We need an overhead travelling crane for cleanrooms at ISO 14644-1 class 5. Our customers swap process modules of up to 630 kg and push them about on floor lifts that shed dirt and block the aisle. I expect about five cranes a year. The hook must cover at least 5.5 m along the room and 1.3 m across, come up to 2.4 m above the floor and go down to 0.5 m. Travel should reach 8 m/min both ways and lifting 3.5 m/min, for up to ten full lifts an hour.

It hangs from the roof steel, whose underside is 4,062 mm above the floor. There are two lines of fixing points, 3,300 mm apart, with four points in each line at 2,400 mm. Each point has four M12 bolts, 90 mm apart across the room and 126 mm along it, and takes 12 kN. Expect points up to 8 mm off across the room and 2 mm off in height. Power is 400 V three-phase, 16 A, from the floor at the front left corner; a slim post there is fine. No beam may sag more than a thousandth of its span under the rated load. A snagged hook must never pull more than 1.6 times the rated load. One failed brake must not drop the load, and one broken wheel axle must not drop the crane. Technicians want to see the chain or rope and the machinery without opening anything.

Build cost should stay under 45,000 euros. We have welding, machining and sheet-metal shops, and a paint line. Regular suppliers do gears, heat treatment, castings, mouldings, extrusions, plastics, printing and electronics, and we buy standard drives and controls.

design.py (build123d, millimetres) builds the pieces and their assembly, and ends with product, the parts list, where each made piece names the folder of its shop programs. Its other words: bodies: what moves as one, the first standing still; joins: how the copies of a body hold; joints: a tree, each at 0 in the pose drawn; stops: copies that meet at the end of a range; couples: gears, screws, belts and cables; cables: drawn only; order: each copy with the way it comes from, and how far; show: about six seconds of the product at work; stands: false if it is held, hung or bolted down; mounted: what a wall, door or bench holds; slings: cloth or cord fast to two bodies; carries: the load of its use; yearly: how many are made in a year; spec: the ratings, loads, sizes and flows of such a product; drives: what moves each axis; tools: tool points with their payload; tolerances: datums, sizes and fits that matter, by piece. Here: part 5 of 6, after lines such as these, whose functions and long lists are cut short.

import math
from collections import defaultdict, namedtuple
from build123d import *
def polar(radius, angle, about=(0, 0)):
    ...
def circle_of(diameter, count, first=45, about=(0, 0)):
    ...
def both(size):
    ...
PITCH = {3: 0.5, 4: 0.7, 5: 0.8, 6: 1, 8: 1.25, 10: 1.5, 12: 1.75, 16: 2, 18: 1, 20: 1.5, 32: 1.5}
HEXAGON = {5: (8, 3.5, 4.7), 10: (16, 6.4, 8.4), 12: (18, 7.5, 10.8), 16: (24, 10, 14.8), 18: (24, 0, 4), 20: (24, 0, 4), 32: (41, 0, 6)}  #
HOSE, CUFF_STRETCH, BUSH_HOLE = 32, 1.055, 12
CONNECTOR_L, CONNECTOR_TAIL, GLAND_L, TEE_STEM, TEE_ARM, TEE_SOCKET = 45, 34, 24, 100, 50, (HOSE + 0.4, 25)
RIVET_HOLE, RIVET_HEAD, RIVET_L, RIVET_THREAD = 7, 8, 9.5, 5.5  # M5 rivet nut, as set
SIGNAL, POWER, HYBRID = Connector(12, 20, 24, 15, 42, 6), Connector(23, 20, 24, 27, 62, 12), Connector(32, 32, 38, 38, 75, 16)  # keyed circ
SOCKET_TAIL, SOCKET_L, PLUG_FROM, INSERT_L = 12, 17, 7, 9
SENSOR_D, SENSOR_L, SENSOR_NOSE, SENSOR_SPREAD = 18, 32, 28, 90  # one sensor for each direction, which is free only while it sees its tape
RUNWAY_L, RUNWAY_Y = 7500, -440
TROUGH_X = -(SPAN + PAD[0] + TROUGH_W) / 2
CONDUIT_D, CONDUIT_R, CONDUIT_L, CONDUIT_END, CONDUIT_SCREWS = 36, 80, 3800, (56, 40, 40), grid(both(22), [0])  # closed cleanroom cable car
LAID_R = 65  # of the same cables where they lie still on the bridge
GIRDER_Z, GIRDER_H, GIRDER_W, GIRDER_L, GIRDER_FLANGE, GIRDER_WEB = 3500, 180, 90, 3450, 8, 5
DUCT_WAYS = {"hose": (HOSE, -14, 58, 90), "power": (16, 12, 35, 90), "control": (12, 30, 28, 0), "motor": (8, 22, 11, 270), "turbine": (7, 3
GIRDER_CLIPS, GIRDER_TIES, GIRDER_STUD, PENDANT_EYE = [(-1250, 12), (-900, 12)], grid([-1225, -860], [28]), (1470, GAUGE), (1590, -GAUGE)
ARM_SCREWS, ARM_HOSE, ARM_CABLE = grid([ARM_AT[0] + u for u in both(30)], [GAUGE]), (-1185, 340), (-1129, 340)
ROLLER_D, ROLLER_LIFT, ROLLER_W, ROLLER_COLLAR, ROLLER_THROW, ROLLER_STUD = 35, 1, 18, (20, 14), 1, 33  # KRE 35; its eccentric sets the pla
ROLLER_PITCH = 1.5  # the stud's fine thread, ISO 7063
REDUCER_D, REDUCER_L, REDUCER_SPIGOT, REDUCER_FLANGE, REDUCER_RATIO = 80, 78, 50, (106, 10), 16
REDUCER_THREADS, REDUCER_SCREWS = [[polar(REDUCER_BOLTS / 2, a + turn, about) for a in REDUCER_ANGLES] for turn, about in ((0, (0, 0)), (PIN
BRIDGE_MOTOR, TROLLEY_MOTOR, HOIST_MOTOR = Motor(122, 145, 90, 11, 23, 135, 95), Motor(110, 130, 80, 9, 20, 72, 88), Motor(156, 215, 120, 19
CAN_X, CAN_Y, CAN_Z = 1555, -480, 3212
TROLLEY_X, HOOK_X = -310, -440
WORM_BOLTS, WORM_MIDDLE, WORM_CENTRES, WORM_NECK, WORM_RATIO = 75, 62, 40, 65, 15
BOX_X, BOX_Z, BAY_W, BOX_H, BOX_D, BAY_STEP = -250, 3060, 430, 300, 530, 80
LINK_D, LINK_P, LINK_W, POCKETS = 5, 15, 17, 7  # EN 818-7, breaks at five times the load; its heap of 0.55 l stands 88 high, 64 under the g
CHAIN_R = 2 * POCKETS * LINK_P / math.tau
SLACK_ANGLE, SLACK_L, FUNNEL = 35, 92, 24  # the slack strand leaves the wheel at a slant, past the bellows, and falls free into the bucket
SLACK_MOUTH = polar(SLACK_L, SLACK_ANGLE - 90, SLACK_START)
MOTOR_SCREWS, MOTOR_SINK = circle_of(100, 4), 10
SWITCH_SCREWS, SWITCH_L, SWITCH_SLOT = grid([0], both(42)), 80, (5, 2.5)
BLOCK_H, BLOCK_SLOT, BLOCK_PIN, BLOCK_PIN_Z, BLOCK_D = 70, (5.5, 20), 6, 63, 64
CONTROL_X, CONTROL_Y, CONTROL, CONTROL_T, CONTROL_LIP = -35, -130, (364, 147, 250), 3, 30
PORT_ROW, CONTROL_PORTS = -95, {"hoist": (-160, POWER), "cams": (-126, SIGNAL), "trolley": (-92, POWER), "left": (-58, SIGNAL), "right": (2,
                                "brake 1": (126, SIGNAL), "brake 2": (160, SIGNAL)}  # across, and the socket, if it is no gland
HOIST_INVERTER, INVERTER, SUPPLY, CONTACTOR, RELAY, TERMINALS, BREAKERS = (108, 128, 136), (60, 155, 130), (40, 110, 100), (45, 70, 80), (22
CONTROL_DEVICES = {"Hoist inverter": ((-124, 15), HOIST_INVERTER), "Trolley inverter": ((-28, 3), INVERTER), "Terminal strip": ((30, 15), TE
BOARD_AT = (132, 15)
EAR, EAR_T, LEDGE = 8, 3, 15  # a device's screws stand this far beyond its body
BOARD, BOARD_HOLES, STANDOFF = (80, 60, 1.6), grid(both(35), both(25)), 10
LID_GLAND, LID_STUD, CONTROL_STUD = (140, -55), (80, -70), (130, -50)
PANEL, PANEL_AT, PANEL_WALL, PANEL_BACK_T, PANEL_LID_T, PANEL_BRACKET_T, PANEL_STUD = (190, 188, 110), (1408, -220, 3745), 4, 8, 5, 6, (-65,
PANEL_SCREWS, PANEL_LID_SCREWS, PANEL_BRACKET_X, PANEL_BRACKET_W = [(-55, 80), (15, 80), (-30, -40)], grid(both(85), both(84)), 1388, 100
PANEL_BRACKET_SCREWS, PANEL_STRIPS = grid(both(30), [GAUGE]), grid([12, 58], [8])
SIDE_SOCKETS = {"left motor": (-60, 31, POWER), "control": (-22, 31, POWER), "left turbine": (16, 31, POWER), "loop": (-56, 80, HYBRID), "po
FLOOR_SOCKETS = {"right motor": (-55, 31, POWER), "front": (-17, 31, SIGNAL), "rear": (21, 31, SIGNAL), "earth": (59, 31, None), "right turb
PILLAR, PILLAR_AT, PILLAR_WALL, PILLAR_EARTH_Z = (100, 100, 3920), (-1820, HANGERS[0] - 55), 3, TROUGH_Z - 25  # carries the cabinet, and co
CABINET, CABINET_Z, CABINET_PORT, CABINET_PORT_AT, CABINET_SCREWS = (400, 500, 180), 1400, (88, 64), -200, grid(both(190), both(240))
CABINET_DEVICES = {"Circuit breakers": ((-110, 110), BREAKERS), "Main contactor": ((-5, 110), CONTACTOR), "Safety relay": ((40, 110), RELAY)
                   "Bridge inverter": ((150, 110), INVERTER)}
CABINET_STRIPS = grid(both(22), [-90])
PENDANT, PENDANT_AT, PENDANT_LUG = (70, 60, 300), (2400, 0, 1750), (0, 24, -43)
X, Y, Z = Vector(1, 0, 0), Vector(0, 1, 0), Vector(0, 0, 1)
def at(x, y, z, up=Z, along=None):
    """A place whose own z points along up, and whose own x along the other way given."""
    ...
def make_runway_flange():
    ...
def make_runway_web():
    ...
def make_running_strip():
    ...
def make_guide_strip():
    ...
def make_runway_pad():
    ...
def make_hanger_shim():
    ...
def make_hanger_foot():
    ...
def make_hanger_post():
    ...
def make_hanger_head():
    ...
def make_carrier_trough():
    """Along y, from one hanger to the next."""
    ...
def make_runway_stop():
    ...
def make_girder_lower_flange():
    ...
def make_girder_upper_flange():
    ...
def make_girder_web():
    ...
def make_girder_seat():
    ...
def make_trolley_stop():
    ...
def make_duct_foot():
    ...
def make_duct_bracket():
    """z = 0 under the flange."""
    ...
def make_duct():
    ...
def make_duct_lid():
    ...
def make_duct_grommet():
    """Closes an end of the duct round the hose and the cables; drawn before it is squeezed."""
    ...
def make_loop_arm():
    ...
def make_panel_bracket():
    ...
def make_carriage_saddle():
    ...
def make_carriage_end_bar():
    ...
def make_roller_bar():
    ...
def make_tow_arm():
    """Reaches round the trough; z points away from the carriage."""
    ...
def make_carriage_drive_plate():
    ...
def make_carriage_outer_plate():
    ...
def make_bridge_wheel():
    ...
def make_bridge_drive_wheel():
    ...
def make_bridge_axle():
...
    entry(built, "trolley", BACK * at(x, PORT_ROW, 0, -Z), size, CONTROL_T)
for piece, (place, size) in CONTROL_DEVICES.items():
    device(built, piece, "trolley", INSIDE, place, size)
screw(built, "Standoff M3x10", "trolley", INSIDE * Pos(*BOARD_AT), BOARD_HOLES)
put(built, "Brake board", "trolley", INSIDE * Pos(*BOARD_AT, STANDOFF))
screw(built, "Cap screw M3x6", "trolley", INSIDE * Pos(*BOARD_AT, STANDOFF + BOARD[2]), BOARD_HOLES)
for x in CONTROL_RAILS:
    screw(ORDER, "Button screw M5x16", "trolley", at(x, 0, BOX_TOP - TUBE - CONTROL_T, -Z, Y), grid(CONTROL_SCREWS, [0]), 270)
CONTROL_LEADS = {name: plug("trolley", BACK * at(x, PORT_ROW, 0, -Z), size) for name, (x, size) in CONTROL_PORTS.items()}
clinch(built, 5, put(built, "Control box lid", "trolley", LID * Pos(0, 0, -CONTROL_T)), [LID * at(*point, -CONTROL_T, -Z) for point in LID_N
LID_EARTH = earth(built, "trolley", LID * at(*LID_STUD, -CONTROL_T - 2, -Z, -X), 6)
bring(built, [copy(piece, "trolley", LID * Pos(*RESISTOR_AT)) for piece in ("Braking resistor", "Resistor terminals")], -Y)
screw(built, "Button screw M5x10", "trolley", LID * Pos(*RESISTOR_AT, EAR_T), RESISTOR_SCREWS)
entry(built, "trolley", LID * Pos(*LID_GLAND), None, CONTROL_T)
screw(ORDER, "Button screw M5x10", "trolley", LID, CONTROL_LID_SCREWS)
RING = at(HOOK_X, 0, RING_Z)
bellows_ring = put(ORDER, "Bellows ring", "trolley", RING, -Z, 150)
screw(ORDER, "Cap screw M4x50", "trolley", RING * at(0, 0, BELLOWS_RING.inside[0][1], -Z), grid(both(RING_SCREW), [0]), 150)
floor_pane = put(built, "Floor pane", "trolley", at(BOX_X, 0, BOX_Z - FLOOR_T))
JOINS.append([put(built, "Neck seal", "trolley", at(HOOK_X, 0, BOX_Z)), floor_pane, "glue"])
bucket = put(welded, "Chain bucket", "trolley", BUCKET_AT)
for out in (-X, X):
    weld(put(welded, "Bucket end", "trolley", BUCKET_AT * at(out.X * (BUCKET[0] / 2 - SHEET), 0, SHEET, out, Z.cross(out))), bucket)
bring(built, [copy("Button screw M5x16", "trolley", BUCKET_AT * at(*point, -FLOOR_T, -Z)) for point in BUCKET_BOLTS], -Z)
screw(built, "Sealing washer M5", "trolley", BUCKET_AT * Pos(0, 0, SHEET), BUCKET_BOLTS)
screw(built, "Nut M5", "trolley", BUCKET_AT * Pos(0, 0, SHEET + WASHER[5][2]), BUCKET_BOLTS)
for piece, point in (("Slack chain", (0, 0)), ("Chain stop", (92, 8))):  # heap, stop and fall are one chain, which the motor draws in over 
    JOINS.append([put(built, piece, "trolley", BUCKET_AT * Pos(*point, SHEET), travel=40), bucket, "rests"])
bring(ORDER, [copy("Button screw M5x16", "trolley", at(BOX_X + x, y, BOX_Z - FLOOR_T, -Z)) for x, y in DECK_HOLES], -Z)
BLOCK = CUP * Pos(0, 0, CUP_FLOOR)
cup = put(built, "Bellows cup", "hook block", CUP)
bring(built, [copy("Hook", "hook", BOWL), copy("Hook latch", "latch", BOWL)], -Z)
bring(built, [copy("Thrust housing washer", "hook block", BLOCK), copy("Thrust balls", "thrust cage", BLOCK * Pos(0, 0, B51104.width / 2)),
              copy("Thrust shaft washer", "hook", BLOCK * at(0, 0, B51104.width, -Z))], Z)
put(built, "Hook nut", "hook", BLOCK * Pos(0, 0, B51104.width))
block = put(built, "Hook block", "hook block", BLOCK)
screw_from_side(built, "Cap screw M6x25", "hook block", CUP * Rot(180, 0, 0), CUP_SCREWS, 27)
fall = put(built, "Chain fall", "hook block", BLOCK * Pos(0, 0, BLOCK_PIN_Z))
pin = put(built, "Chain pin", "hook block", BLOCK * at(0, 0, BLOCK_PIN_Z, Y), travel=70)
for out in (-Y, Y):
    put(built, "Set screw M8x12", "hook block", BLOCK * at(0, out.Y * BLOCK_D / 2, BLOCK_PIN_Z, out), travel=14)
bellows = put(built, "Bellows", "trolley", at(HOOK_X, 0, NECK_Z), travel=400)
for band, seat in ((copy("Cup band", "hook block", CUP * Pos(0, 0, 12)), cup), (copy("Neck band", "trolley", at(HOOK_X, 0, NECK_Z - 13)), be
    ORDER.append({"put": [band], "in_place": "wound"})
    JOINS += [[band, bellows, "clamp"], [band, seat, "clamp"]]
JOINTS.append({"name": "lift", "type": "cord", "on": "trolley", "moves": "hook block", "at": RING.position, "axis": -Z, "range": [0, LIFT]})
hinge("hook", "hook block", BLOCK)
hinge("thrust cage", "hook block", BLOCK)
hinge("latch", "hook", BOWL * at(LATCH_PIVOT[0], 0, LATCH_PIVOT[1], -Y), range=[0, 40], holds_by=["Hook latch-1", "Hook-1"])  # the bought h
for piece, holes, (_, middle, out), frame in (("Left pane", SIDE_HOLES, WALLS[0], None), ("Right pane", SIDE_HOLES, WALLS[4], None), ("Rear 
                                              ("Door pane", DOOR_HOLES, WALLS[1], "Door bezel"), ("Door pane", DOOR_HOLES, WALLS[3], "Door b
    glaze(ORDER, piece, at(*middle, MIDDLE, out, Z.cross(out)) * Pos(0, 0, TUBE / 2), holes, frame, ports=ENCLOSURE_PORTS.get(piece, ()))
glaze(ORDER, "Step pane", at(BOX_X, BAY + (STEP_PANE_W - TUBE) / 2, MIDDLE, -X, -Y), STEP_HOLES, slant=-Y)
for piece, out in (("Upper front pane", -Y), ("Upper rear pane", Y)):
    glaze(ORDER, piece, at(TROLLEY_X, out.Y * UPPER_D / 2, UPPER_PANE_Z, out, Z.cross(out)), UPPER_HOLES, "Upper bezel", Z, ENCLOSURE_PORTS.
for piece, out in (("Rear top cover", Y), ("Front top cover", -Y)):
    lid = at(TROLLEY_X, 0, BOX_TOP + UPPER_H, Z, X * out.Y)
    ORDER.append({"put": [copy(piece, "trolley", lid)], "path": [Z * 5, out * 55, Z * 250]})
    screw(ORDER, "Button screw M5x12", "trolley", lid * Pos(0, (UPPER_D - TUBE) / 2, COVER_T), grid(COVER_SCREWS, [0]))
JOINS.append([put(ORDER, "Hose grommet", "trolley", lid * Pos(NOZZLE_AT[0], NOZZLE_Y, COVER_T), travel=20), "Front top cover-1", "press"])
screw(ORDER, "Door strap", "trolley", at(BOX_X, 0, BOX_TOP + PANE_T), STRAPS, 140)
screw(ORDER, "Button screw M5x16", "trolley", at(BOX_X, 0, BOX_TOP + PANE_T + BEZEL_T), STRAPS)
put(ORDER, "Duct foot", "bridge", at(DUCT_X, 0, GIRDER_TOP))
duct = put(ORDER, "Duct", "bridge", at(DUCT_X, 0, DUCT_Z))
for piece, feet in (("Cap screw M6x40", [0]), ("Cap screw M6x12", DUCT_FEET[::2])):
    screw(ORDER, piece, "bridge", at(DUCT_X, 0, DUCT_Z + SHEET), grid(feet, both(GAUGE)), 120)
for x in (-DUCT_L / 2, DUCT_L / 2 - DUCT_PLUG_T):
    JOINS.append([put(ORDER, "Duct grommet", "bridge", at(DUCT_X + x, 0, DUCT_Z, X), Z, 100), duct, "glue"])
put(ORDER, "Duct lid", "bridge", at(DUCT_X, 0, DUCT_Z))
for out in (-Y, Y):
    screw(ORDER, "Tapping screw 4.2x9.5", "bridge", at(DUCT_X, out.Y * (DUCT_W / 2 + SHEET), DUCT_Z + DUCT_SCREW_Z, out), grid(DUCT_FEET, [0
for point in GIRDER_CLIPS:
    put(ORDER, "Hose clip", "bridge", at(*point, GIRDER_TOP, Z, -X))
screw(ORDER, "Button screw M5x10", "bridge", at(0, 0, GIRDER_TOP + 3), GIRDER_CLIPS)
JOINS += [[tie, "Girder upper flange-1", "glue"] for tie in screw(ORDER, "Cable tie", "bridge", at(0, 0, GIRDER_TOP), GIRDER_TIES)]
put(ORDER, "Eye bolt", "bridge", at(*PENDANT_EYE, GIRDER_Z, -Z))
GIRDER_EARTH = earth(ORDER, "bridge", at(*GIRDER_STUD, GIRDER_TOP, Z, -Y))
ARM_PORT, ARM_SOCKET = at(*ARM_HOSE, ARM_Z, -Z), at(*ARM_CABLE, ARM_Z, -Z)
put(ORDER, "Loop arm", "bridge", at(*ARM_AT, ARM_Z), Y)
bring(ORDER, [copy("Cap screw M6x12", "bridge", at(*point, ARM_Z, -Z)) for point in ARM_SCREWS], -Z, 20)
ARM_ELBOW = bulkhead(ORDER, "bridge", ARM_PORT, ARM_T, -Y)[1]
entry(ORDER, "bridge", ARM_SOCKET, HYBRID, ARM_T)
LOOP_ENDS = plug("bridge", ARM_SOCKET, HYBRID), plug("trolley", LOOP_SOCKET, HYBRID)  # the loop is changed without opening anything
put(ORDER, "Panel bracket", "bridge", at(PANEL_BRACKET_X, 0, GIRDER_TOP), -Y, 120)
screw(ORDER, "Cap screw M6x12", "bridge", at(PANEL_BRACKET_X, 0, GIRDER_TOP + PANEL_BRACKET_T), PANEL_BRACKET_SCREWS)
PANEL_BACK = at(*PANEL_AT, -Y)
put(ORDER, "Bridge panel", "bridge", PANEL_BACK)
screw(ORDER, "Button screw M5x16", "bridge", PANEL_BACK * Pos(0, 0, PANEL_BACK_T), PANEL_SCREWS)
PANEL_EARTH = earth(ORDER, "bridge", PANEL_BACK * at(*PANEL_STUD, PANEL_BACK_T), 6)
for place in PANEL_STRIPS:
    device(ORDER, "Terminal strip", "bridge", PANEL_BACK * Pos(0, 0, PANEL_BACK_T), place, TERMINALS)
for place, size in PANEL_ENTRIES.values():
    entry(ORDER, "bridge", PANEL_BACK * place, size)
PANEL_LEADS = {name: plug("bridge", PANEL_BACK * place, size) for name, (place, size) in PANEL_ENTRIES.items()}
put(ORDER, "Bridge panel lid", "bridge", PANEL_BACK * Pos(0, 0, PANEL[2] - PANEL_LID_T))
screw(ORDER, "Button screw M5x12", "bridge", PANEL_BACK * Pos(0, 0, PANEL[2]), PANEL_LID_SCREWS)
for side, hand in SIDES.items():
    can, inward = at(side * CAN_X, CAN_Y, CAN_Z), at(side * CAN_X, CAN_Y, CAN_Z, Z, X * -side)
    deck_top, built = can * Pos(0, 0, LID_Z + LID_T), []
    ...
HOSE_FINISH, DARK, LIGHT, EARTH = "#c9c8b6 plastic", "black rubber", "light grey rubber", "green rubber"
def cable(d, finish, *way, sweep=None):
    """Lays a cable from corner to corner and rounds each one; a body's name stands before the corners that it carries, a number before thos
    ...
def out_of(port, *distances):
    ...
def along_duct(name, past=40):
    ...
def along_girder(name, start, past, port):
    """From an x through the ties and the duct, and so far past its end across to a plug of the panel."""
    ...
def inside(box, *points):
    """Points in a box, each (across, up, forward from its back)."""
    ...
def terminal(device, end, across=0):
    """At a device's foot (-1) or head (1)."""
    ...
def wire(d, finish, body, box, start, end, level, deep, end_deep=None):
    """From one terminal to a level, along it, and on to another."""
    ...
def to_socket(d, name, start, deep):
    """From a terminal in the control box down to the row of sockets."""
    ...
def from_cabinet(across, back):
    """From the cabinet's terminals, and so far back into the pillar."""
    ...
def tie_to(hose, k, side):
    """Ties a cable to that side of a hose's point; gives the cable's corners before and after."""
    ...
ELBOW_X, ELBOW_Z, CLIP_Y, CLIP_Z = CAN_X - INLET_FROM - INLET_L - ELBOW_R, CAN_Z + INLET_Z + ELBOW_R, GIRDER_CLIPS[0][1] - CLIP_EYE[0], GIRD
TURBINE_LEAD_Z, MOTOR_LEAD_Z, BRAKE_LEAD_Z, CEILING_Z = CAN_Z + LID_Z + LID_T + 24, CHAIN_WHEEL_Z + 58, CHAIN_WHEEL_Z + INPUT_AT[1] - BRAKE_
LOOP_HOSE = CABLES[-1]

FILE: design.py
cable(HOSE, HOSE_FINISH, "bridge", *out_of(CARRIAGE_PORTS[-1], 0, 75), (-1335, -315, 3585), (-1490, -170, 3440), (-1400, -110, 3570), (-1380, -85, CLIP_Z), (-1330, CLIP_Y, CLIP_Z),
      (-820, CLIP_Y, CLIP_Z), *along_duct("hose", 95), (1290, -120, 3660), *out_of(CARRIAGE_TEE * at(0, 0, 0, X), 150, 26), sweep=70)
cable(HOSE, HOSE_FINISH, "bridge", (ELBOW_X, CAN_Y, ELBOW_Z), (ELBOW_X, CAN_Y, 3390), (1255, -400, 3550), (1235, -280, 3635), (1235, -130, 3610), (1310, -110, 3490), (1420, -160, 3465),
      *out_of(CARRIAGE_TEE, -145, -26), sweep=70)

# Cabinet: the mains come up through the pillar's foot
MAINS, STRIPS = from_cabinet(-12, 45), [(place, TERMINALS) for place in CABINET_STRIPS]
breakers, contactor, relay, supply, inverter = CABINET_DEVICES.values()
cable(14, DARK, "runway", *MAINS, (MAINS[-1].X, MAINS[-1].Y, 0))
for start, end, level, deep in ((terminal(STRIPS[0], 1, -12), terminal(breakers, -1), 0, 25), (terminal(breakers, 1, 40), terminal(contactor, 1), 195, 25), (terminal(breakers, 1), terminal(supply, 1), 215, 40),
                                (terminal(contactor, -1, 15), terminal(STRIPS[0], 1, -6), 10, 38), (terminal(contactor, -1, -12), terminal(inverter, -1, -20), 5, 55), (terminal(contactor, -1), terminal(relay, -1), 35, 50),
                                (terminal(relay, 1), terminal(supply, 1, 10), 195, 60), (terminal(relay, -1, 6), terminal(STRIPS[1], 1, -14), 20, 25), (terminal(supply, -1), terminal(STRIPS[1], 1), 0, 20),
                                (terminal(inverter, -1), terminal(STRIPS[1], 1, 12), -15, 30)):
    wire(6, DARK, "runway", CABINET_BACK, start, end, level, deep)

BEND_Y = (CONDUIT_L - math.pi * CONDUIT_R + RUNWAY_Y) / 2 + CONDUIT_R
ROLL = [Vector(TROUGH_X, BEND_Y, end.Z) for end in (FIXED_END, MOVING_END)]
cable(CONDUIT_D, "dark grey plastic", "runway", FIXED_END, *ROLL, "bridge", MOVING_END, sweep=CONDUIT_R)
for name, across, shift, drop, past in (("power", -32, -7, 0, 56), ("control", 20, 9, 18, 78)):
    rise = from_cabinet(across, 70)
    cable(DUCT_WAYS[name][0], DARK, "runway", *rise, (TROUGH_X + shift, rise[-1].Y, FIXED_END.Z), *[point + X * shift for point in ROLL], "bridge", LAID_R, MOVING_END + (shift, -90 - drop, 0),
          (-1890 - drop, -60 - drop, 3930), (-1870 - drop, 110 + drop, 3650), (-1560, 110 + drop, 3650), (-1440, 100 + drop, 3735), *along_girder(name, drop - 1330, past, name), sweep=CONDUIT_R)
cable(8, LIGHT, "bridge", (-1440, -180, 3718), (-1440, -180, 3687), *along_girder("motor", -1440, 80, "left motor"))
cable(8, LIGHT, "bridge", (1455, -62, 3718), (1455, -62, 3535), *out_of(PANEL_LEADS["right motor"], 47, 0))
cable(7, LIGHT, "bridge", (-CAN_X, CAN_Y + 65, TURBINE_LEAD_Z), (-CAN_X, -300, TURBINE_LEAD_Z), (-1475, -300, 3600), (-1465, -80, 3705), *along_girder("turbine", -1455, 100, "left turbine"))
cable(7, LIGHT, "bridge", (CAN_X, CAN_Y + 65, TURBINE_LEAD_Z), (CAN_X, -300, TURBINE_LEAD_Z), (1485, -322, TURBINE_LEAD_Z - 5), (1455, -322, 3540), *out_of(PANEL_LEADS["right turbine"], 42, 0))
for name, sensor, shift in zip(("front", "rear"), BRIDGE_LIMITS, both(4)):
    ends = out_of(PANEL_LEADS[name], 40, 0)
    cable(5, LIGHT, "bridge", *out_of(sensor, SENSOR_L, SENSOR_L + 22), (1789, shift - 100, 3650), (1540, shift - 100, 3650 - 2 * shift), ends[0] + Y * 80, *ends)
for k, (name, (place, size)) in enumerate(PANEL_ENTRIES.items()):  # each socket's single cores
    if size:
        tail, turn = out_of(place, -SOCKET_TAIL, -SOCKET_TAIL - 14)
        x, y, high = PANEL_STRIPS[name in FLOOR_SOCKETS][0] + 8 * (k % 2), turn.Y / 2 + 22 if name in SIDE_SOCKETS else 5 - turn.X / 2, max(turn.Z, 72)
        cable(4, DARK, "bridge", *inside(PANEL_BACK, *dict.fromkeys([tuple(tail), tuple(turn), (turn.X, turn.Y, high), (x, y, high), (x, y, PANEL_BACK_T + TERMINALS[2])])))
HANGING = [Vector(1618, 0, 3335), Vector(1789, 0, 2904), Vector(1986, 0, 2538)]
cable(10, "yellow rubber", "bridge", *out_of(PANEL_LEADS["pendant"], 0, 160), *HANGING, "pendant", *out_of(at(*PENDANT_AT), 160, -115), sweep=50)
cable(2, "steel", "bridge", (*PENDANT_EYE, GIRDER_Z - 32), *[point + Y * 7 for point in HANGING], "pendant", *out_of(at(*PENDANT_AT) * Pos(PENDANT_LUG), 200, 7), sweep=50)  # carries the pendant and every pull on it

# The loop to the trolley, and the trolley's own
DUCT_RUN, LEAD = along_duct("loop", 56), PANEL_LEADS["loop"].position
cable(16, DARK, "bridge", LEAD, (DUCT_RUN[1][0], LEAD.Y, LEAD.Z), *DUCT_RUN[::-1], (-900, -55, 3700), (ARM_CABLE[0], -75, 3730), *out_of(ARM_SOCKET, -80, -SOCKET_TAIL), sweep=54)
cable(16, DARK, "bridge", *out_of(LOOP_ENDS[0], 0, 50), *tie_to(LOOP_HOSE, 1, X - Y), (-1186, 285, 3080), (-1200, 275, 2860), *tie_to(LOOP_HOSE, 4, -X - Y * 2), (-1040, 205, 2665),
      "trolley", (-915, 145, 2675), (-850, 110, 2790), *tie_to(LOOP_HOSE, 8, Y - X), (-785, 140, 3200), *out_of(LOOP_ENDS[1], 55, 0), sweep=80)
cable(16, DARK, "trolley", *out_of(LOOP_SOCKET, -SOCKET_TAIL, -560), (-60, 140, 3280), *out_of(CONTROL_LEADS["loop"], 100, 0), sweep=80)
cable(9, DARK, "trolley", *out_of(CONTROL_LEADS["hoist"], 0, 50), (-200, -10, MOTOR_LEAD_Z), (-200, 99, MOTOR_LEAD_Z))
cable(6, LIGHT, "trolley", *out_of(CONTROL_LEADS["cams"], 0, 114), *out_of(SWITCH, SWITCH_L + 150, SWITCH_L))
cable(8, DARK, "trolley", *out_of(CONTROL_LEADS["trolley"], 0, 40), (-127, -20, 3380), (-127, 148, 3380), (-200, 148, 3510), (-339, 148, 3510))
for name, sensor, x, far in zip(SIDES.values(), TROLLEY_LIMITS, (-100, -88), (72, 56)):
    ends = out_of(sensor, SENSOR_L, far)
    cable(5, LIGHT, "trolley", *ends, (x, ends[1].Y, ends[1].Z), (x, ends[1].Y, 3380), (x, -40, 3380), *out_of(CONTROL_LEADS[name], 40, 0))
for name, x, shift in (("brake 1", -606, 0), ("brake 2", -656, 8)):
    ends, low = out_of(CONTROL_LEADS[name], 0, 22), 3082 - shift
    cable(6, DARK, "trolley", *ends, (ends[1].X, ends[1].Y, low), (-300, -90, low), (x, -90, low), (x, 148, low), (x, 148, BRAKE_LEAD_Z))

# In the control box
hoist, travel, strip, relay = CONTROL_DEVICES.values()
board, OVER_DEVICES, BOARD_Z = (BOARD_AT, (0, 48)), 106, CONTROL_T + STANDOFF + 5
for d, name, start, deep in ((6, "hoist", terminal(hoist, -1, -36), 50), (4, "cams", terminal(hoist, -1, -2), 40), (6, "trolley", terminal(travel, -1, -22), 70),
                             (4, "left", terminal(travel, -1, -3), 40), (4, "right", terminal(travel, -1, 3), 40), (10, "loop", (48, terminal(strip, -1)[1] + LEDGE), 46)):
    to_socket(d, name, start, deep)
for name, across in zip(("brake 1", "brake 2"), both(14)):
    (x, y), port = terminal(board, -1, across), CONTROL_PORTS[name][0]
    cable(4, DARK, "trolley", *inside(BACK, (x, y, BOARD_Z), (x, y - 18, BOARD_Z), (port, -50, 40), (port, PORT_ROW, 40), (port, PORT_ROW, SOCKET_TAIL)))
cable(6, DARK, "trolley", *inside(BACK, (-100, terminal(hoist, -1)[1] + LEDGE, 112), (-100, -72, 112)), *out_of(LID * Pos(*LID_GLAND), -38, 48), (105, -328, 3210), (105, -310, 3210))
for fed, deep in ((hoist, 14), (travel, 22), (relay, 30)):
    wire(6, DARK, "trolley", BACK, terminal(strip, 1), terminal(fed, 1), OVER_DEVICES, deep)
wire(4, LIGHT, "trolley", BACK, terminal(hoist, 1), terminal(relay, 1, -6), OVER_DEVICES - 8, 56)  # "running", for the brake relay's coil
wire(4, LIGHT, "trolley", BACK, terminal(relay, 1, 6), terminal(board, 1, -21), OVER_DEVICES - 16, 44, BOARD_Z)  # the brakes' 24 V
wire(4, LIGHT, "trolley", BACK, terminal(hoist, 1), terminal(board, 1, 11), OVER_DEVICES + 6, 80, BOARD_Z)  # the inverter's brake relay
wire(4, LIGHT, "trolley", BACK, terminal(board, -1), terminal(strip, -1, 6), -54, BOARD_Z)  # feedback

# Earth wires: both runways, the girder, the panel, the control box, its lid and the trolley; motors, turbines and resistor have theirs in their leads
RISE, STUD = from_cabinet(36, 25), out_of(RUNWAY_EARTHS[0], RUNWAY_EARTHS[0].position.Z - PILLAR_EARTH_Z, 0)
cable(6, EARTH, "runway", *RISE, (RISE[-1].X, RISE[-1].Y, CABINET_Z + 200), (PILLAR_AT[0] - 35, RISE[-1].Y, 3000), STUD[0] - X * 90, *STUD)
UP, DOWN = out_of(RUNWAY_EARTHS[1], 0, 80), out_of(RUNWAY_EARTHS[2], 80, 0)
cable(6, EARTH, "runway", *UP, (UP[1].X, UP[1].Y, CEILING_Z), (DOWN[0].X, DOWN[0].Y, CEILING_Z), *DOWN)
cable(6, EARTH, "bridge", *out_of(PANEL_EARTH, 0, 30.5))
cable(6, EARTH, "bridge", *out_of(PANEL_LEADS["earth"], -76, 55), (GIRDER_STUD[0], -80, 3572), *out_of(GIRDER_EARTH, 80, 0))
cable(6, EARTH, "trolley", *out_of(CONTROL_EARTH, 0, 14), *inside(BACK, (48, -56, 10), (*terminal(strip, -1, 18), 10)))
cable(6, EARTH, "trolley", *out_of(LID_EARTH, 0, 36), *inside(BACK, (17, LID_STUD[1], 46), (17, terminal(strip, -1)[1] + LEDGE, 46)))
cable(6, EARTH, "trolley", *inside(BACK, (*terminal(strip, -1, -6), 30), (24, -57, 30), (92, -57, 30)), *out_of(CONTROL_LEADS["earth"], -54, 30), (57, -76, 3250), *out_of(TROLLEY_EARTH, 70, 0))

cable(LINK_D, "steel", "trolley", RING.position, "hook block", *out_of(BLOCK, BLOCK_H))
WRAP_STEP, SLACK_FALL = (180 - SLACK_ANGLE) / 6, on_hoist(SLACK_MOUTH, 0).position
cable(LINK_D, "steel", "trolley", RING.position, *[on_hoist(polar(CHAIN_R / math.cos(math.radians(WRAP_STEP)), 180 - k * WRAP_STEP), 0).position for k in (1, 3, 5)],
      SLACK_FALL, (HOOK_X, SLACK_FALL.Y, BOX_Z + 15), sweep=LINK_P)

HELD = at(*PENDANT_AT)
bring(ORDER, [copy("Pendant", "pendant", HELD), copy("Stop button", "pendant", HELD * at(0, -PENDANT[1] / 2, -110, -Y))], -Z)
JOINTS.append({"name": "pendant", "type": "ball", "on": "bridge", "moves": "pendant", "at": PENDANT_AT, "axis": Z, "slack": True})

# ======== Pieces: what each is made of, or bought as
STAINLESS, WHEEL_STEEL, GEAR_STEEL, MILD = "stainless steel 304", "stainless steel 420", "case-hardening steel 16MnCr5", "mild steel S235"
ALUMINIUM, SHEET_ALUMINIUM = "aluminium 6061-T6", "aluminium 5052-H32"
BRIGHT, POLISHED, ANODISED, SMOKED, BLUISH = "brushed stainless steel", "polished stainless steel", "black anodised aluminium", "#3a4058 clear", "#8fb0c4 clear"
GREY, WHITE, CREAM, PALE, BLACK = "#55585c paint", "#e6e6e2 paint", "#e4e0d4 paint", "#b9b9ae paint", "black paint"
BRIDGE_DRIVE = "planetary gearbox 16:1 with unventilated brake motor IEC 63, 0.18 kW, 1350 rpm, 400 V, with thermal switch and encoder"
TROLLEY_DRIVE = "worm gearbox 15:1 with unventilated brake motor IEC 56, 0.09 kW, 1340 rpm, 400 V, with thermal switch and encoder"
HOIST_DRIVE = "unventilated induction motor IEC 80 B14, 1.1 kW S3, 1400 rpm, 400 V, with thermal switch"
CLUTCH, HOIST_BRAKE = "friction slip clutch, set to 4.0 N m, bores 19 and 15", "spring-applied brake 8 N m, 24 V, bore 14, 103 x 49.8, flange"
LIMIT_SWITCH, THRUST = "geared cam limit switch 15:1 with encoder, 24 V", "thrust ball bearing 51104, 20 x 35 x 10"
CHAIN, HOOK = "load chain 5 x 15, EN 818-7 DAT, nickel-plated, 3.1 m", "forged shank hook DIN 15401 with sprung latch and pinned nut"
CLAMP, TURBINE = "lever clamp ring 288", "brushless suction turbine 230 V 400 W with thermal cut-out"
ROLLER, BUFFER = "sealed stainless stud-type track roller 35 x 18, M16 x 1.5, with eccentric collar, 7 kN", "polyurethane stop buffer 30 x 20, M8 stud"
ISOLATOR, DOOR = "cable pillar 100 x 100 with cabinet 400 x 500 x 180", "cabinet door 400 x 500 with lockable handle for the isolator"
STATION, PANEL_BOX = "pendant station, six buttons and emergency stop, 2 NC, 24 V", "aluminium enclosure 190 x 188 x 110, IP65"
BRAKING = "finned braking resistor 200 ohm 400 W with thermal switch"

def made(material, finish=BRIGHT):
    return {"material": material, "finish": finish}


def standard(name):
    return {"bought": name, "finish": "stainless steel"}


def bought(name, material, finish, grams, **more):
    return {"bought": name, "material": material, "finish": finish, "grams": grams, **more}


def tapped(d, places, mouth, end):
    return [{"male": False, "d": d, "pitch": PITCH[d], "from": [x, y, mouth], "to": [x, y, end]} for x, y in places]


def stud(d, long, start=0, pitch=None):
    return [{"male": True, "d": d, "pitch": pitch or PITCH[d], "from": [0, 0, -start], "to": [0, 0, -long]}]


def box_threads(size, lid_screws, device_screws):
    return tapped(5, lid_screws, size[2] - PANEL_LID_T, size[2] - PANEL_LID_T - 10) + tapped(4, device_screws, PANEL_BACK_T, 1)


def connector(size, rating, grams):
    """A socket and its plug."""
    coupling = {"d": size.nose, "pitch": 1, "from": [0, 0, PLUG_FROM], "to": [0, 0, SOCKET_L]}
    return {f"Socket M{size.nose}": bought(f"keyed panel socket M{size.nose}, {rating}", "brass", "nickel", grams, threads=[*stud(size.thread, SOCKET_TAIL), {"male": True, **coupling}]),
            f"Plug M{size.nose}": bought(f"keyed plug M{size.nose}, {rating}, with seal and clamp to suit its lead", "plastic", "grey plastic", grams, threads=[{"male": False, **coupling}])}


PANEL_THREADS = [*box_threads(PANEL, PANEL_LID_SCREWS, PANEL_EARS), *tapped(5, [PANEL_STUD], PANEL_BACK_T, 1),
                 *[{"male": False, "d": entry_thread(size), "pitch": PITCH[entry_thread(size)], "from": place.position, "to": place.position - own(place) * PANEL_WALL} for place, size in PANEL_ENTRIES.values()]]
PIECES = {
    "Runway flange": made(MILD, GREY),
    "Runway web": made(MILD, GREY),
    "Running strip": made(STAINLESS),
    "Guide strip": made(STAINLESS),
    "Runway pad": made(MILD, GREY),
    "Hanger shim": made(STAINLESS),
    "Hanger foot": made(MILD, WHITE),
    "Hanger post": made(MILD, WHITE),
    "Hanger head": made(MILD, WHITE),
    "Runway stop": made(STAINLESS),
    "Carrier trough": made(SHEET_ALUMINIUM, GREY),
    "Girder lower flange": made(STAINLESS),
    "Girder upper flange": made(STAINLESS),
    "Girder web": made(STAINLESS),
    "Girder seat": made(STAINLESS),
    "Trolley stop": made(STAINLESS),
    "Duct": made(STAINLESS),
    "Duct lid": made(STAINLESS),
    "Panel bracket": made(STAINLESS),
    "Loop arm": made(STAINLESS),
    "Duct grommet": made("foam", "dark grey rubber"),
    "Duct foot": made(ALUMINIUM, "aluminium"),
    "Duct bracket": made(STAINLESS),
    "Carriage saddle": made(STAINLESS),
    "Carriage end bar": made(STAINLESS),
    "Roller bar": made(STAINLESS),
    "Tow arm": made(STAINLESS),
    "Carriage drive plate": made(STAINLESS),
    "Carriage outer plate": made(STAINLESS),
    "Dust tray": made(STAINLESS),
    "Bridge wheel": made(WHEEL_STEEL),
    "Bridge drive wheel": made(WHEEL_STEEL),
    "Bridge axle": made(WHEEL_STEEL),
    "Travel pinion": made("phosphor bronze", "bronze"),
    "Can base": made(STAINLESS, POLISHED),
    "Can bin": made(STAINLESS, POLISHED),
    "Hose spigot": made(STAINLESS, POLISHED),
    "Can rim": made(STAINLESS, POLISHED),
    "Can shell": made(STAINLESS, POLISHED),
    "Can band": made(STAINLESS, POLISHED),
    "Can lid": made(STAINLESS, POLISHED),
    "Can cap": made(STAINLESS, POLISHED),
    "Can gasket": made("foam", "black rubber"),
    "Can head": made("PA12", "#ece8da plastic"),
    "Can bracket": made(MILD, BLACK),
    "Trolley plate": made(STAINLESS),
    "Trolley drive plate": made(STAINLESS),
    "Reducer plate": made(STAINLESS),
    "Guide pad": made("acetal (POM)", "white plastic"),
    "Trolley wheel": made(WHEEL_STEEL),
    "Trolley drive wheel": made(WHEEL_STEEL),
    "Trolley axle": made(WHEEL_STEEL),
    "Cross shaft": made(WHEEL_STEEL),
    "Suspension pin": made(WHEEL_STEEL),
    "Trolley spacer": made(STAINLESS),
    "Pin sleeve": made(STAINLESS),
    "Pin keeper": made(STAINLESS),
    "Cover bracket": made(STAINLESS),
    "Frame post": made(STAINLESS),
    "Front rail": made(STAINLESS),
    "Rear rail": made(STAINLESS),
    "Left rail": made(STAINLESS),
    "Right rail": made(STAINLESS),
    "Step rail": made(STAINLESS),
    "Left cross rail": made(STAINLESS),
    "Right cross rail": made(STAINLESS),
    "Control rail": made(STAINLESS),
    "Upper post": made(STAINLESS),
    "Upper rail": made(STAINLESS),
    "Door pane": made("PC", SMOKED),
    "Rear pane": made("PC", SMOKED),
    "Left pane": made("PC", SMOKED),
    "Right pane": made("PC", SMOKED),
    "Step pane": made("PC", SMOKED),
    "Floor pane": made("PC", SMOKED),
    "Roof pane": made("PC", SMOKED),
    "Upper front pane": made("PC", BLUISH),
    "Upper rear pane": made("PC", BLUISH),
    "Upper left pane": made("PC", BLUISH),
    "Upper right pane": made("PC", BLUISH),
    "Door bezel": made(SHEET_ALUMINIUM, CREAM),
    "Upper bezel": made(SHEET_ALUMINIUM, CREAM),
    "Front top cover": made(SHEET_ALUMINIUM, CREAM),
    "Rear top cover": made(SHEET_ALUMINIUM, CREAM),
    "Tee orifice": made("ABS", "white plastic"),
    "Door strap": made(STAINLESS),
    "Control box": made(SHEET_ALUMINIUM, BLACK),
    "Control box lid": made(SHEET_ALUMINIUM, BLACK),
    "Brake board": made("FR4", "green plastic"),
    "Gear case": made(ALUMINIUM, ANODISED),
    "Gear cover": made(ALUMINIUM, ANODISED),
    "Motor plate": made(ALUMINIUM, ANODISED),
    "Clutch bell": made(ALUMINIUM, ANODISED),
    "Chain guide": made("acetal (POM)", "black plastic"),
    "Inner chain guide": made("acetal (POM)", "black plastic"),
    "Chain wheel": made(GEAR_STEEL, "steel"),
    "Third shaft": made(GEAR_STEEL, "steel"),
    "Second shaft": made(GEAR_STEEL, "steel"),
    "Input shaft": made(GEAR_STEEL, "steel"),
    "Output gear": made(GEAR_STEEL, "steel"),
    "Second gear": made(GEAR_STEEL, "steel"),
    "First gear": made(GEAR_STEEL, "steel"),
    "Suspension lug": made(STAINLESS),
    "Chain stripper": made(STAINLESS),
    "Chain bucket": made(STAINLESS),
    "Bucket end": made(STAINLESS),
    "Neck seal": made("foam", "dark grey rubber"),
    "Bellows ring": made(STAINLESS),
    "Bellows cup": made(STAINLESS),
    "Hook block": made(WHEEL_STEEL),
    "Chain pin": made("alloy steel 42CrMo4", "steel"),
    "Bridge motor housing": bought(BRIDGE_DRIVE, "aluminium", BLACK, 1400),
    "Bridge motor stator": bought(BRIDGE_DRIVE, "copper", "copper", 2000),
    "Bridge motor rotor": bought(BRIDGE_DRIVE, "steel", "steel", 1000),
    "Bridge motor brake": bought(BRIDGE_DRIVE, "steel", "zinc steel", 800),
    "Bridge motor encoder": bought(BRIDGE_DRIVE, "plastic", "black plastic", 80),
    "Bridge motor cap": bought(BRIDGE_DRIVE, "aluminium", "aluminium", 250),
    "Trolley motor housing": bought(TROLLEY_DRIVE, "aluminium", BLACK, 900),
    "Trolley motor stator": bought(TROLLEY_DRIVE, "copper", "copper", 1400),
    "Trolley motor rotor": bought(TROLLEY_DRIVE, "steel", "steel", 800),
    "Trolley motor brake": bought(TROLLEY_DRIVE, "steel", "zinc steel", 800),
    "Trolley motor encoder": bought(TROLLEY_DRIVE, "plastic", "black plastic", 80),
    "Trolley motor cap": bought(TROLLEY_DRIVE, "aluminium", "aluminium", 200),
    "Bridge reducer case": bought(BRIDGE_DRIVE, "steel", "#4f6272 paint", 1600, threads=tapped(6, REDUCER_THREADS, 0, -REDUCER_FLANGE[1])),
    "Bridge reducer output": bought(BRIDGE_DRIVE, "steel", "steel", 800),
    "Trolley reducer case": bought(TROLLEY_DRIVE, "aluminium", "#4f6272 paint", 1700, threads=tapped(6, circle_of(WORM_BOLTS, 4), 0, 10)),
    "Trolley worm wheel": bought(TROLLEY_DRIVE, "bronze", "bronze", 600),
    "Hoist motor housing": bought(HOIST_DRIVE, "aluminium", BLACK, 2700, threads=tapped(6, MOTOR_SCREWS, 0, -12)),
    "Hoist motor stator": bought(HOIST_DRIVE, "copper", "copper", 6000),
    "Hoist motor rotor": bought(HOIST_DRIVE, "steel", "steel", 3300),
    "Slip clutch hub": bought(CLUTCH, "steel", "blackened steel", 450),
    "Slip clutch drum": bought(CLUTCH, "steel", "steel", 380),
    "Hoist brake": bought(HOIST_BRAKE, "steel", "zinc steel", 1800),
    "Hoist brake disc": bought(HOIST_BRAKE, "steel", "black", 160),
    "Hoist limit switch": bought(LIMIT_SWITCH, "plastic", "#c9a227 plastic", 280),
    "Hoist limit cams": bought(LIMIT_SWITCH, "steel", "steel", 90),
    "Expansion chamber": bought("gearbox expansion chamber with diaphragm, M10", STAINLESS, BRIGHT, 150, threads=stud(10, 12)),
    "Chain fall": bought(CHAIN, "steel", "nickel", 175),
    "Chain stop": bought("end stop for 5 x 15 load chain", "steel", "nickel", 110),
    "Slack chain": bought(CHAIN, "steel", "nickel", 375),
    "Bellows": bought("round bellows of clear polyurethane film, 260 x 2700", "rubber", "#dce8ee clear", 900),
    "Neck band": bought("worm-drive hose clip 120-140", STAINLESS, BRIGHT, 35, flexible=True),
    "Cup band": bought("worm-drive hose clip 110-130", STAINLESS, BRIGHT, 33, flexible=True),
    "Hook": bought(HOOK, "steel", "nickel", 1150),
    "Hook latch": bought(HOOK, "steel", "nickel", 20),
    "Hook nut": bought(HOOK, "steel", "nickel", 70),
    "Thrust housing washer": bought(THRUST, "bearing steel 100Cr6", "steel", 14.4),
    "Thrust balls": bought(THRUST, "bearing steel 100Cr6", "steel", 9.8),
    "Thrust shaft washer": bought(THRUST, "bearing steel 100Cr6", "steel", 14.8),
    "Hose elbow": bought("push-on hose elbow 32 mm", "rubber", HOSE_FINISH, 30),
    "Clamp ring": bought(CLAMP, STAINLESS, POLISHED, 110, flexible=True),
    "Clamp lever": bought(CLAMP, "plastic", "black plastic", 120),
    "Turbine": bought(TURBINE, "steel", "zinc steel", 1100),
    "Turbine rotor": bought(TURBINE, "aluminium", "aluminium", 450),
    "Dust filter": bought("flanged filter cartridge 156 x 190, class M, with its seal", "plastic", "white", 450),
    "Exhaust filter": bought("ULPA filter cartridge 118 x 82, with foam end seals", "plastic", "white", 120),
    "Guide roller": bought(ROLLER, WHEEL_STEEL, BRIGHT, 90),
    "Guide roller stud": bought(ROLLER, WHEEL_STEEL, BRIGHT, 90, threads=stud(16, ROLLER_STUD, ROLLER_COLLAR[1], ROLLER_PITCH)),
    "Buffer": bought(BUFFER, "rubber", "black rubber", 15),
    "Buffer stud": bought(BUFFER, STAINLESS, BRIGHT, 15, threads=stud(8, 10)),
    "Carrier end": bought(f"end bracket with strain relief for a closed cleanroom cable carrier {CONDUIT_D}, bend radius {CONDUIT_R}", "plastic", "black plastic", 70, threads=tapped(5, CONDUIT_SCREWS, 0, 10)),
    "Supply pillar": bought(ISOLATOR, "aluminium", WHITE, 13000),
    "Supply cabinet": bought(ISOLATOR, "steel", WHITE, 9000, threads=box_threads(CABINET, CABINET_SCREWS, CABINET_EARS)),
    "Cabinet door": bought(DOOR, "steel", WHITE, 2600),
    "Isolator handle": bought(DOOR, "plastic", "red plastic", 60),
    "Pendant": bought(STATION, "plastic", "yellow plastic", 650),
    "Stop button": bought(STATION, "plastic", "red plastic", 30),
    "Limit sensor": bought("polarised coaxial retro-reflective sensor M18 x 1, 24 V, on while lit", "brass", "nickel", 70, threads=stud(SENSOR_D, SENSOR_NOSE)),
    "Limit reflector": bought("self-adhesive reflective tape 25 wide, 1.68 m", "acrylic", "light grey plastic", 25),
    "Runway reflector": bought("self-adhesive reflective tape 25 wide, 6.72 m", "acrylic", "light grey plastic", 100),
    "Bridge panel": bought(PANEL_BOX, "aluminium", PALE, 1400, threads=PANEL_THREADS),
    "Bridge panel lid": bought(PANEL_BOX, "aluminium", PALE, 450),
    "Bridge inverter": bought("frequency inverter 400 V 0.55 kW 1.9 A with safe torque off", "plastic", "dark grey plastic", 800),
    "Hoist inverter": bought("frequency inverter 400 V 1.5 kW 4.1 A with brake chopper and safe torque off", "plastic", "dark grey plastic", 1400),
    "Trolley inverter": bought("frequency inverter 400 V 0.37 kW 1.2 A with safe torque off", "plastic", "dark grey plastic", 800),
    "Power supply": bought("power supply 400 V to 24 V 5 A", "plastic", "grey plastic", 600),
    "Terminal strip": bought("two-tier terminal strip, 32 poles, 500 V 24 A, with fuse, neutral and earth terminals", "plastic", "grey plastic", 280),
    "Main contactor": bought("contactor, four poles and mirror contact, 400 V 12 A", "plastic", "white plastic", 380),
    "Safety relay": bought("safety relay, two channels, 24 V", "plastic", "yellow plastic", 200),
    "Brake relay": bought("relay with force-guided contacts, 24 V 6 A", "plastic", "yellow plastic", 150),
    "Circuit breakers": bought("isolator 400 V 25 A with circuit breakers of 10 A and 2 A", "plastic", "white plastic", 900),
    "Braking resistor": bought(BRAKING, "aluminium", "#14866a paint", 1500),
    "Resistor terminals": bought(BRAKING, "aluminium", "#8a8f96 paint", 350),
    "Hose connector": bought("bulkhead hose connector M32 x 1.5 for 32 mm hose", "plastic", HOSE_FINISH, 40, threads=stud(32, CONNECTOR_TAIL)),
    "Hose tee": bought("hose tee 32 mm, one spigot and two sockets", "plastic", HOSE_FINISH, 60),
    "Cable tie": bought("cable tie on a self-adhesive mount", "plastic", "white plastic", 2),
    "Hose tie": bought("cable tie 4.8 x 200", "plastic", "white plastic", 1, flexible=True),
    "Earth lug": bought("tubular cable lug 6 mm2, M5", "copper", "tin", 2),
    "Eye bolt": bought("eye bolt DIN580 M8, 140 kg, stainless", STAINLESS, BRIGHT, 47, threads=stud(8, 13)),
    "Rivet nut M5": bought("blind rivet nut M5, small countersunk head, sheet 0.5-3, stainless", STAINLESS, BRIGHT, 1.6, set=True, threads=tapped(5, [(0, 0)], RIVET_THREAD - RIVET_L, -RIVET_L)),
    "Blind rivet": bought("closed-end blind rivet 4 x 9.5, dome, stainless, grip 3 to 5", STAINLESS, BRIGHT, 1, set=True),
    "Clinch nut M4": standard("CLINCH M4"),
    "Clinch nut M5": standard("CLINCH M5"),
    "Head seal": {"bought": "ORING 220x4"},
    "Cable gland": bought("cable gland M20 x 1.5, IP68, with reducing seal for 4 to 8 mm", "plastic", "grey plastic", 10, threads=stud(20, 10)),
    **connector(SIGNAL, "8 poles, 30 V 2 A", 20),
    **connector(POWER, "up to 19 poles, 630 V 8 A", 70),
    **connector(HYBRID, "20 poles, 630 V 16 A", 130),
    "Locknut M18": bought("sensor nut M18 x 1", "brass", "nickel", 8, threads=tapped(SENSOR_D, [(0, 0)], 0, HEXAGON[SENSOR_D][2])),
    "Locknut M20": bought("gland locknut M20 x 1.5", "plastic", "grey plastic", 2, threads=tapped(20, [(0, 0)], 0, HEXAGON[20][2])),
    "Locknut M32": bought("gland locknut M32 x 1.5", "plastic", "grey plastic", 2, threads=tapped(32, [(0, 0)], 0, HEXAGON[32][2])),
    "Cable grommet": bought("push-in sleeve grommet for a 12 mm hole and a 7 mm cable", "rubber", "black rubber", 3),
    "Hose grommet": bought("push-in sleeve grommet for a 40 mm hole and a 32 mm hose", "rubber", "black rubber", 7),
    "Hose clip": bought("P-clip for 32 mm hose", "plastic", "white plastic", 6),
    "Standoff M3x10": bought("hexagon standoff M3 x 10, male and female", "brass", "brass", 2, threads=stud(3, 5) + tapped(3, [(0, 0)], STANDOFF, STANDOFF - 7)),
    "Guide spacer": bought("spacer sleeve 10 x 6.4 x 50, stainless", STAINLESS, BRIGHT, 18),
    "Shaft seal 30": bought("rotary shaft seal 30 x 47 x 7, type A, nbr", "rubber", "black rubber", 15),
    "Shaft seal 15": bought("rotary shaft seal 15 x 26 x 7, type A, nbr", "rubber", "black rubber", 6),
    "Bearing 6002 inner ring": standard("BEARING 6002"),
    "Bearing 6002 outer ring": standard("BEARING 6002"),
    "Bearing 6004 inner ring": standard("BEARING 6004"),
    "Bearing 6004 outer ring": standard("BEARING 6004"),
    "Bearing 6203 inner ring": standard("BEARING 6203"),
    "Bearing 6203 outer ring": standard("BEARING 6203"),
    "Bearing 6204 inner ring": standard("BEARING 6204"),
    "Bearing 6204 outer ring": standard("BEARING 6204"),
    "Bearing 6205 inner ring": standard("BEARING 6205"),
    "Bearing 6205 outer ring": standard("BEARING 6205"),
    "Bearing 6804 inner ring": standard("BEARING 6804"),
    "Bearing 6804 outer ring": standard("BEARING 6804"),
    "Shaft circlip 15": bought("shaft circlip DIN 471 15 x 1, groove 14.3 x 1.1", "spring steel", BRIGHT, 0.7),
    "Shaft circlip 17": bought("shaft circlip DIN 471 17 x 1, groove 16.2 x 1.1", "spring steel", BRIGHT, 0.8),
    "Shaft circlip 20": bought("shaft circlip DIN 471 20 x 1.2, groove 19 x 1.3", "spring steel", BRIGHT, 1.3),
    "Shaft circlip 24": bought("shaft circlip DIN 471 24 x 1.2, groove 22.9 x 1.3", "spring steel", BRIGHT, 1.8),
    "Shaft circlip 25": bought("shaft circlip DIN 471 25 x 1.2, groove 23.9 x 1.3", "spring steel", BRIGHT, 1.9),
    "Bore circlip 40": bought("bore circlip DIN 472 40 x 1.75", "spring steel", BRIGHT, 5, flexible=True),
    "Bore circlip 47": bought("bore circlip DIN 472 47 x 1.75", "spring steel", BRIGHT, 7, flexible=True),
    "Key 5x5x12": bought("parallel key DIN6885 A 5 x 5 x 12, steel C45", "steel C45", "steel", 2),
    "Key 6x6x25": bought("parallel key DIN6885 A 6 x 6 x 25, steel C45", "steel C45", "steel", 7),
    "Key 8x7x20": bought("parallel key DIN6885 A 8 x 7 x 20, steel C45", "steel C45", "steel", 8),
    "Key 8x7x50": bought("parallel key DIN6885 A 8 x 7 x 50, steel C45", "steel C45", "steel", 21),
    "Cap screw M3x6": standard("ISO4762 M3x6"),
    "Cap screw M4x50": standard("ISO4762 M4x50"),
    "Cap screw M5x110": standard("ISO4762 M5x110"),
    "Cap screw M6x12": standard("ISO4762 M6x12"),
    "Cap screw M6x16": standard("ISO4762 M6x16"),
    "Cap screw M6x20": standard("ISO4762 M6x20"),
    "Cap screw M6x25": standard("ISO4762 M6x25"),
    "Cap screw M6x40": standard("ISO4762 M6x40"),
    "Cap screw M6x60": standard("ISO4762 M6x60"),
    "Cap screw M6x90": standard("ISO4762 M6x90"),
    "Cap screw M8x25": standard("ISO4762 M8x25"),
    "Cap screw M8x70": standard("ISO4762 M8x70"),
    "Cap screw M10x30": standard("ISO4762 M10x30"),
    "Cap screw M12x30": standard("ISO4762 M12x30"),
    "Cap screw M12x100": standard("ISO4762 M12x100"),
    "Anti-drop screw M16x60": standard("ISO4762 M16x60"),
    "Button screw M4x8": standard("ISO7380 M4x8"),
    "Button screw M5x6": standard("ISO7380 M5x6"),
    "Button screw M5x8": standard("ISO7380 M5x8"),
    "Button screw M5x10": standard("ISO7380 M5x10"),
    "Button screw M5x12": standard("ISO7380 M5x12"),
    "Button screw M5x16": standard("ISO7380 M5x16"),
    "Tapping screw 4.2x9.5": standard("TAPPING 4.2x9.5"),
    "Tapping screw 4.2x22": standard("TAPPING 4.2x22"),
    "Bolt M10x25": standard("ISO4017 M10x25"),
    "Bolt M10x30": standard("ISO4017 M10x30"),
    "Bolt M12x25": standard("ISO4017 M12x25"),
    "Set screw M5x6": standard("ISO4026 M5x6"),
    "Set screw M8x12": standard("ISO4026 M8x12"),
    "Dowel 5x16": standard("ISO2338 5x16"),
    "Dowel 8x24": standard("ISO2338 8x24"),
    "Dowel 8x80": standard("ISO2338 8x80"),
    "Sealing washer M5": {"bought": "NYLON M5"},
    "Washer M12": standard("ISO7089 M12"),
    "Washer M16": standard("ISO7089 M16"),
    "Nut M5": standard("ISO4032 M5"),
    "Nut M10": standard("ISO4032 M10"),
    "Thin nut M16": standard("ISO4035 M16"),
    "Fine nut M16": standard(f"ISO4035 M16x{ROLLER_PITCH}"),
    "Locknut M16": standard("ISO7040 M16"),
}

def copies(piece, part):
    return [place * part for place in PLACES[piece]]


if __name__ == "__main__":
    assembly = Compound(children=[
        *copies("Runway flange", make_runway_flange()),  # Runway flange
        *copies("Runway web", make_runway_web()),  # Runway web
        *copies("Running strip", make_running_strip()),  # Running strip
        *copies("Guide strip", make_guide_strip()),  # Guide strip
        *copies("Runway pad", make_runway_pad()),  # Runway pad
        *copies("Hanger shim", make_hanger_shim()),  # Hanger shim
        *copies("Hanger foot", make_hanger_foot()),  # Hanger foot
        *copies("Hanger post", make_hanger_post()),  # Hanger post
        *copies("Hanger head", make_hanger_head()),  # Hanger head
        *copies("Runway stop", make_runway_stop()),  # Runway stop
        *copies("Carrier trough", make_carrier_trough()),  # Carrier trough
        *copies("Girder lower flange", make_girder_lower_flange()),  # Girder lower flange
        *copies("Girder upper flange", make_girder_upper_flange()),  # Girder upper flange
        *copies("Girder web", make_girder_web()),  # Girder web
        *copies("Girder seat", make_girder_seat()),  # Girder seat
        *copies("Trolley stop", make_trolley_stop()),  # Trolley stop
        *copies("Duct", make_duct()),  # Duct
        *copies("Duct lid", make_duct_lid()),  # Duct lid
        *copies("Panel bracket", make_panel_bracket()),  # Panel bracket
        *copies("Loop arm", make_loop_arm()),  # Loop arm
        *copies("Duct grommet", make_duct_grommet()),  # Duct grommet
        *copies("Duct foot", make_duct_foot()),  # Duct foot
        *copies("Duct bracket", make_duct_bracket()),  # Duct bracket
        *copies("Carriage saddle", make_carriage_saddle()),  # Carriage saddle
        *copies("Carriage end bar", make_carriage_end_bar()),  # Carriage end bar
        *copies("Roller bar", make_roller_bar()),  # Roller bar
        *copies("Tow arm", make_tow_arm()),  # Tow arm
        *copies("Carriage drive plate", make_carriage_drive_plate()),  # Carriage drive plate
        *copies("Carriage outer plate", make_carriage_outer_plate()),  # Carriage outer plate
        *copies("Dust tray", make_dust_tray()),  # Dust tray
        *copies("Bridge wheel", make_bridge_wheel()),  # Bridge wheel
        *copies("Bridge drive wheel", make_bridge_drive_wheel()),  # Bridge drive wheel
        *copies("Bridge axle", make_bridge_axle()),  # Bridge axle
        *copies("Travel pinion", make_travel_pinion()),  # Travel pinion
        *copies("Can base", make_can_base()),  # Can base
        *copies("Can bin", make_can_bin()),  # Can bin
        *copies("Hose spigot", make_hose_spigot()),  # Hose spigot
        *copies("Can rim", make_can_rim()),  # Can rim
        *copies("Can shell", make_can_shell()),  # Can shell
        *copies("Can band", make_can_band()),  # Can band
        *copies("Can lid", make_can_lid()),  # Can lid
        *copies("Can cap", make_can_cap()),  # Can cap
        *copies("Can gasket", make_can_gasket()),  # Can gasket
        *copies("Can head", make_can_head()),  # Can head
        *copies("Can bracket", make_can_bracket()),  # Can bracket
        *copies("Trolley plate", make_trolley_plate()),  # Trolley plate
        *copies("Trolley drive plate", make_trolley_drive_plate()),  # Trolley drive plate
        *copies("Reducer plate", make_reducer_plate()),  # Reducer plate
        *copies("Guide pad", make_guide_pad()),  # Guide pad
        *copies("Trolley wheel", make_trolley_wheel()),  # Trolley wheel
        *copies("Trolley drive wheel", make_trolley_drive_wheel()),  # Trolley drive wheel
        *copies("Trolley axle", make_trolley_axle()),  # Trolley axle
        *copies("Cross shaft", make_cross_shaft()),  # Cross shaft
        *copies("Suspension pin", make_suspension_pin()),  # Suspension pin
        *copies("Trolley spacer", make_trolley_spacer()),  # Trolley spacer
        *copies("Pin sleeve", make_pin_sleeve()),  # Pin sleeve
        *copies("Pin keeper", make_pin_keeper()),  # Pin keeper
        *copies("Cover bracket", make_cover_bracket()),  # Cover bracket
        *copies("Frame post", make_frame_post()),  # Frame post
        *copies("Front rail", make_front_rail()),  # Front rail
        *copies("Rear rail", make_rear_rail()),  # Rear rail
        *copies("Left rail", make_left_rail()),  # Left rail
        *copies("Right rail", make_right_rail()),  # Right rail
        *copies("Step rail", make_step_rail()),  # Step rail
        *copies("Left cross rail", make_left_cross_rail()),  # Left cross rail
        *copies("Right cross rail", make_right_cross_rail()),  # Right cross rail
        *copies("Control rail", make_control_rail()),  # Control rail
        *copies("Upper post", make_upper_post()),  # Upper post
        *copies("Upper rail", make_upper_rail()),  # Upper rail
        *copies("Door pane", make_door_pane()),  # Door pane
        *copies("Rear pane", make_rear_pane()),  # Rear pane
        *copies("Left pane", make_left_pane()),  # Left pane
        *copies("Right pane", make_right_pane()),  # Right pane
        *copies("Step pane", make_step_pane()),  # Step pane
        *copies("Floor pane", make_floor_pane()),  # Floor pane
        *copies("Roof pane", make_roof_pane()),  # Roof pane
        *copies("Upper front pane", make_upper_front_pane()),  # Upper front pane
        *copies("Upper rear pane", make_upper_rear_pane()),  # Upper rear pane
        *copies("Upper left pane", make_upper_left_pane()),  # Upper left pane
        *copies("Upper right pane", make_upper_right_pane()),  # Upper right pane
        *copies("Door bezel", make_door_bezel()),  # Door bezel
        *copies("Upper bezel", make_upper_bezel()),  # Upper bezel
        *copies("Front top cover", make_front_top_cover()),  # Front top cover
        *copies("Rear top cover", make_rear_top_cover()),  # Rear top cover
        *copies("Tee orifice", make_tee_orifice()),  # Tee orifice
        *copies("Door strap", make_door_strap()),  # Door strap
        *copies("Control box", make_control_box()),  # Control box
        *copies("Control box lid", make_control_box_lid()),  # Control box lid
        *copies("Brake board", make_brake_board()),  # Brake board
        *copies("Gear case", make_gear_case()),  # Gear case
        *copies("Gear cover", make_gear_cover()),  # Gear cover
        *copies("Motor plate", make_motor_plate()),  # Motor plate
        *copies("Clutch bell", make_clutch_bell()),  # Clutch bell
        *copies("Chain guide", make_chain_guide()),  # Chain guide
        *copies("Inner chain guide", make_inner_chain_guide()),  # Inner chain guide
        *copies("Chain wheel", make_chain_wheel()),  # Chain wheel
        *copies("Third shaft", make_third_shaft()),  # Third shaft
        *copies("Second shaft", make_second_shaft()),  # Second shaft
        *copies("Input shaft", make_input_shaft()),  # Input shaft
        *copies("Output gear", make_output_gear()),  # Output gear
        *copies("Second gear", make_second_gear()),  # Second gear
        *copies("First gear", make_first_gear()),  # First gear
        *copies("Suspension lug", make_suspension_lug()),  # Suspension lug
        *copies("Chain stripper", make_chain_stripper()),  # Chain stripper
        *copies("Chain bucket", make_chain_bucket()),  # Chain bucket
        *copies("Bucket end", make_bucket_end()),  # Bucket end
        *copies("Neck seal", make_neck_seal()),  # Neck seal
        *copies("Bellows ring", make_bellows_ring()),  # Bellows ring
        *copies("Bellows cup", make_bellows_cup()),  # Bellows cup
        *copies("Hook block", make_hook_block()),  # Hook block
        *copies("Chain pin", make_chain_pin()),  # Chain pin
        *copies("Bridge motor housing", make_motor_housing(BRIDGE_MOTOR)),  # Bridge motor housing
        *copies("Bridge motor stator", make_motor_stator(BRIDGE_MOTOR)),  # Bridge motor stator
        *copies("Bridge motor rotor", make_motor_rotor(BRIDGE_MOTOR, [(BRIDGE_MOTOR.shaft, 6), (16, 44)])),  # Bridge motor rotor
        *copies("Bridge motor brake", make_motor_brake()),  # Bridge motor brake
        *copies("Bridge motor encoder", make_motor_encoder()),  # Bridge motor encoder
        *copies("Bridge motor cap", make_motor_cap(BRIDGE_MOTOR)),  # Bridge motor cap
        *copies("Trolley motor housing", make_motor_housing(TROLLEY_MOTOR)),  # Trolley motor housing
        *copies("Trolley motor stator", make_motor_stator(TROLLEY_MOTOR)),  # Trolley motor stator
        *copies("Trolley motor rotor", make_motor_rotor(TROLLEY_MOTOR, [(TROLLEY_MOTOR.shaft, 45), (18, 85), (TROLLEY_MOTOR.shaft, 105)])),  # Trolley motor rotor
        *copies("Trolley motor brake", make_motor_brake()),  # Trolley motor brake
        *copies("Trolley motor encoder", make_motor_encoder()),  # Trolley motor encoder
        *copies("Trolley motor cap", make_motor_cap(TROLLEY_MOTOR)),  # Trolley motor cap
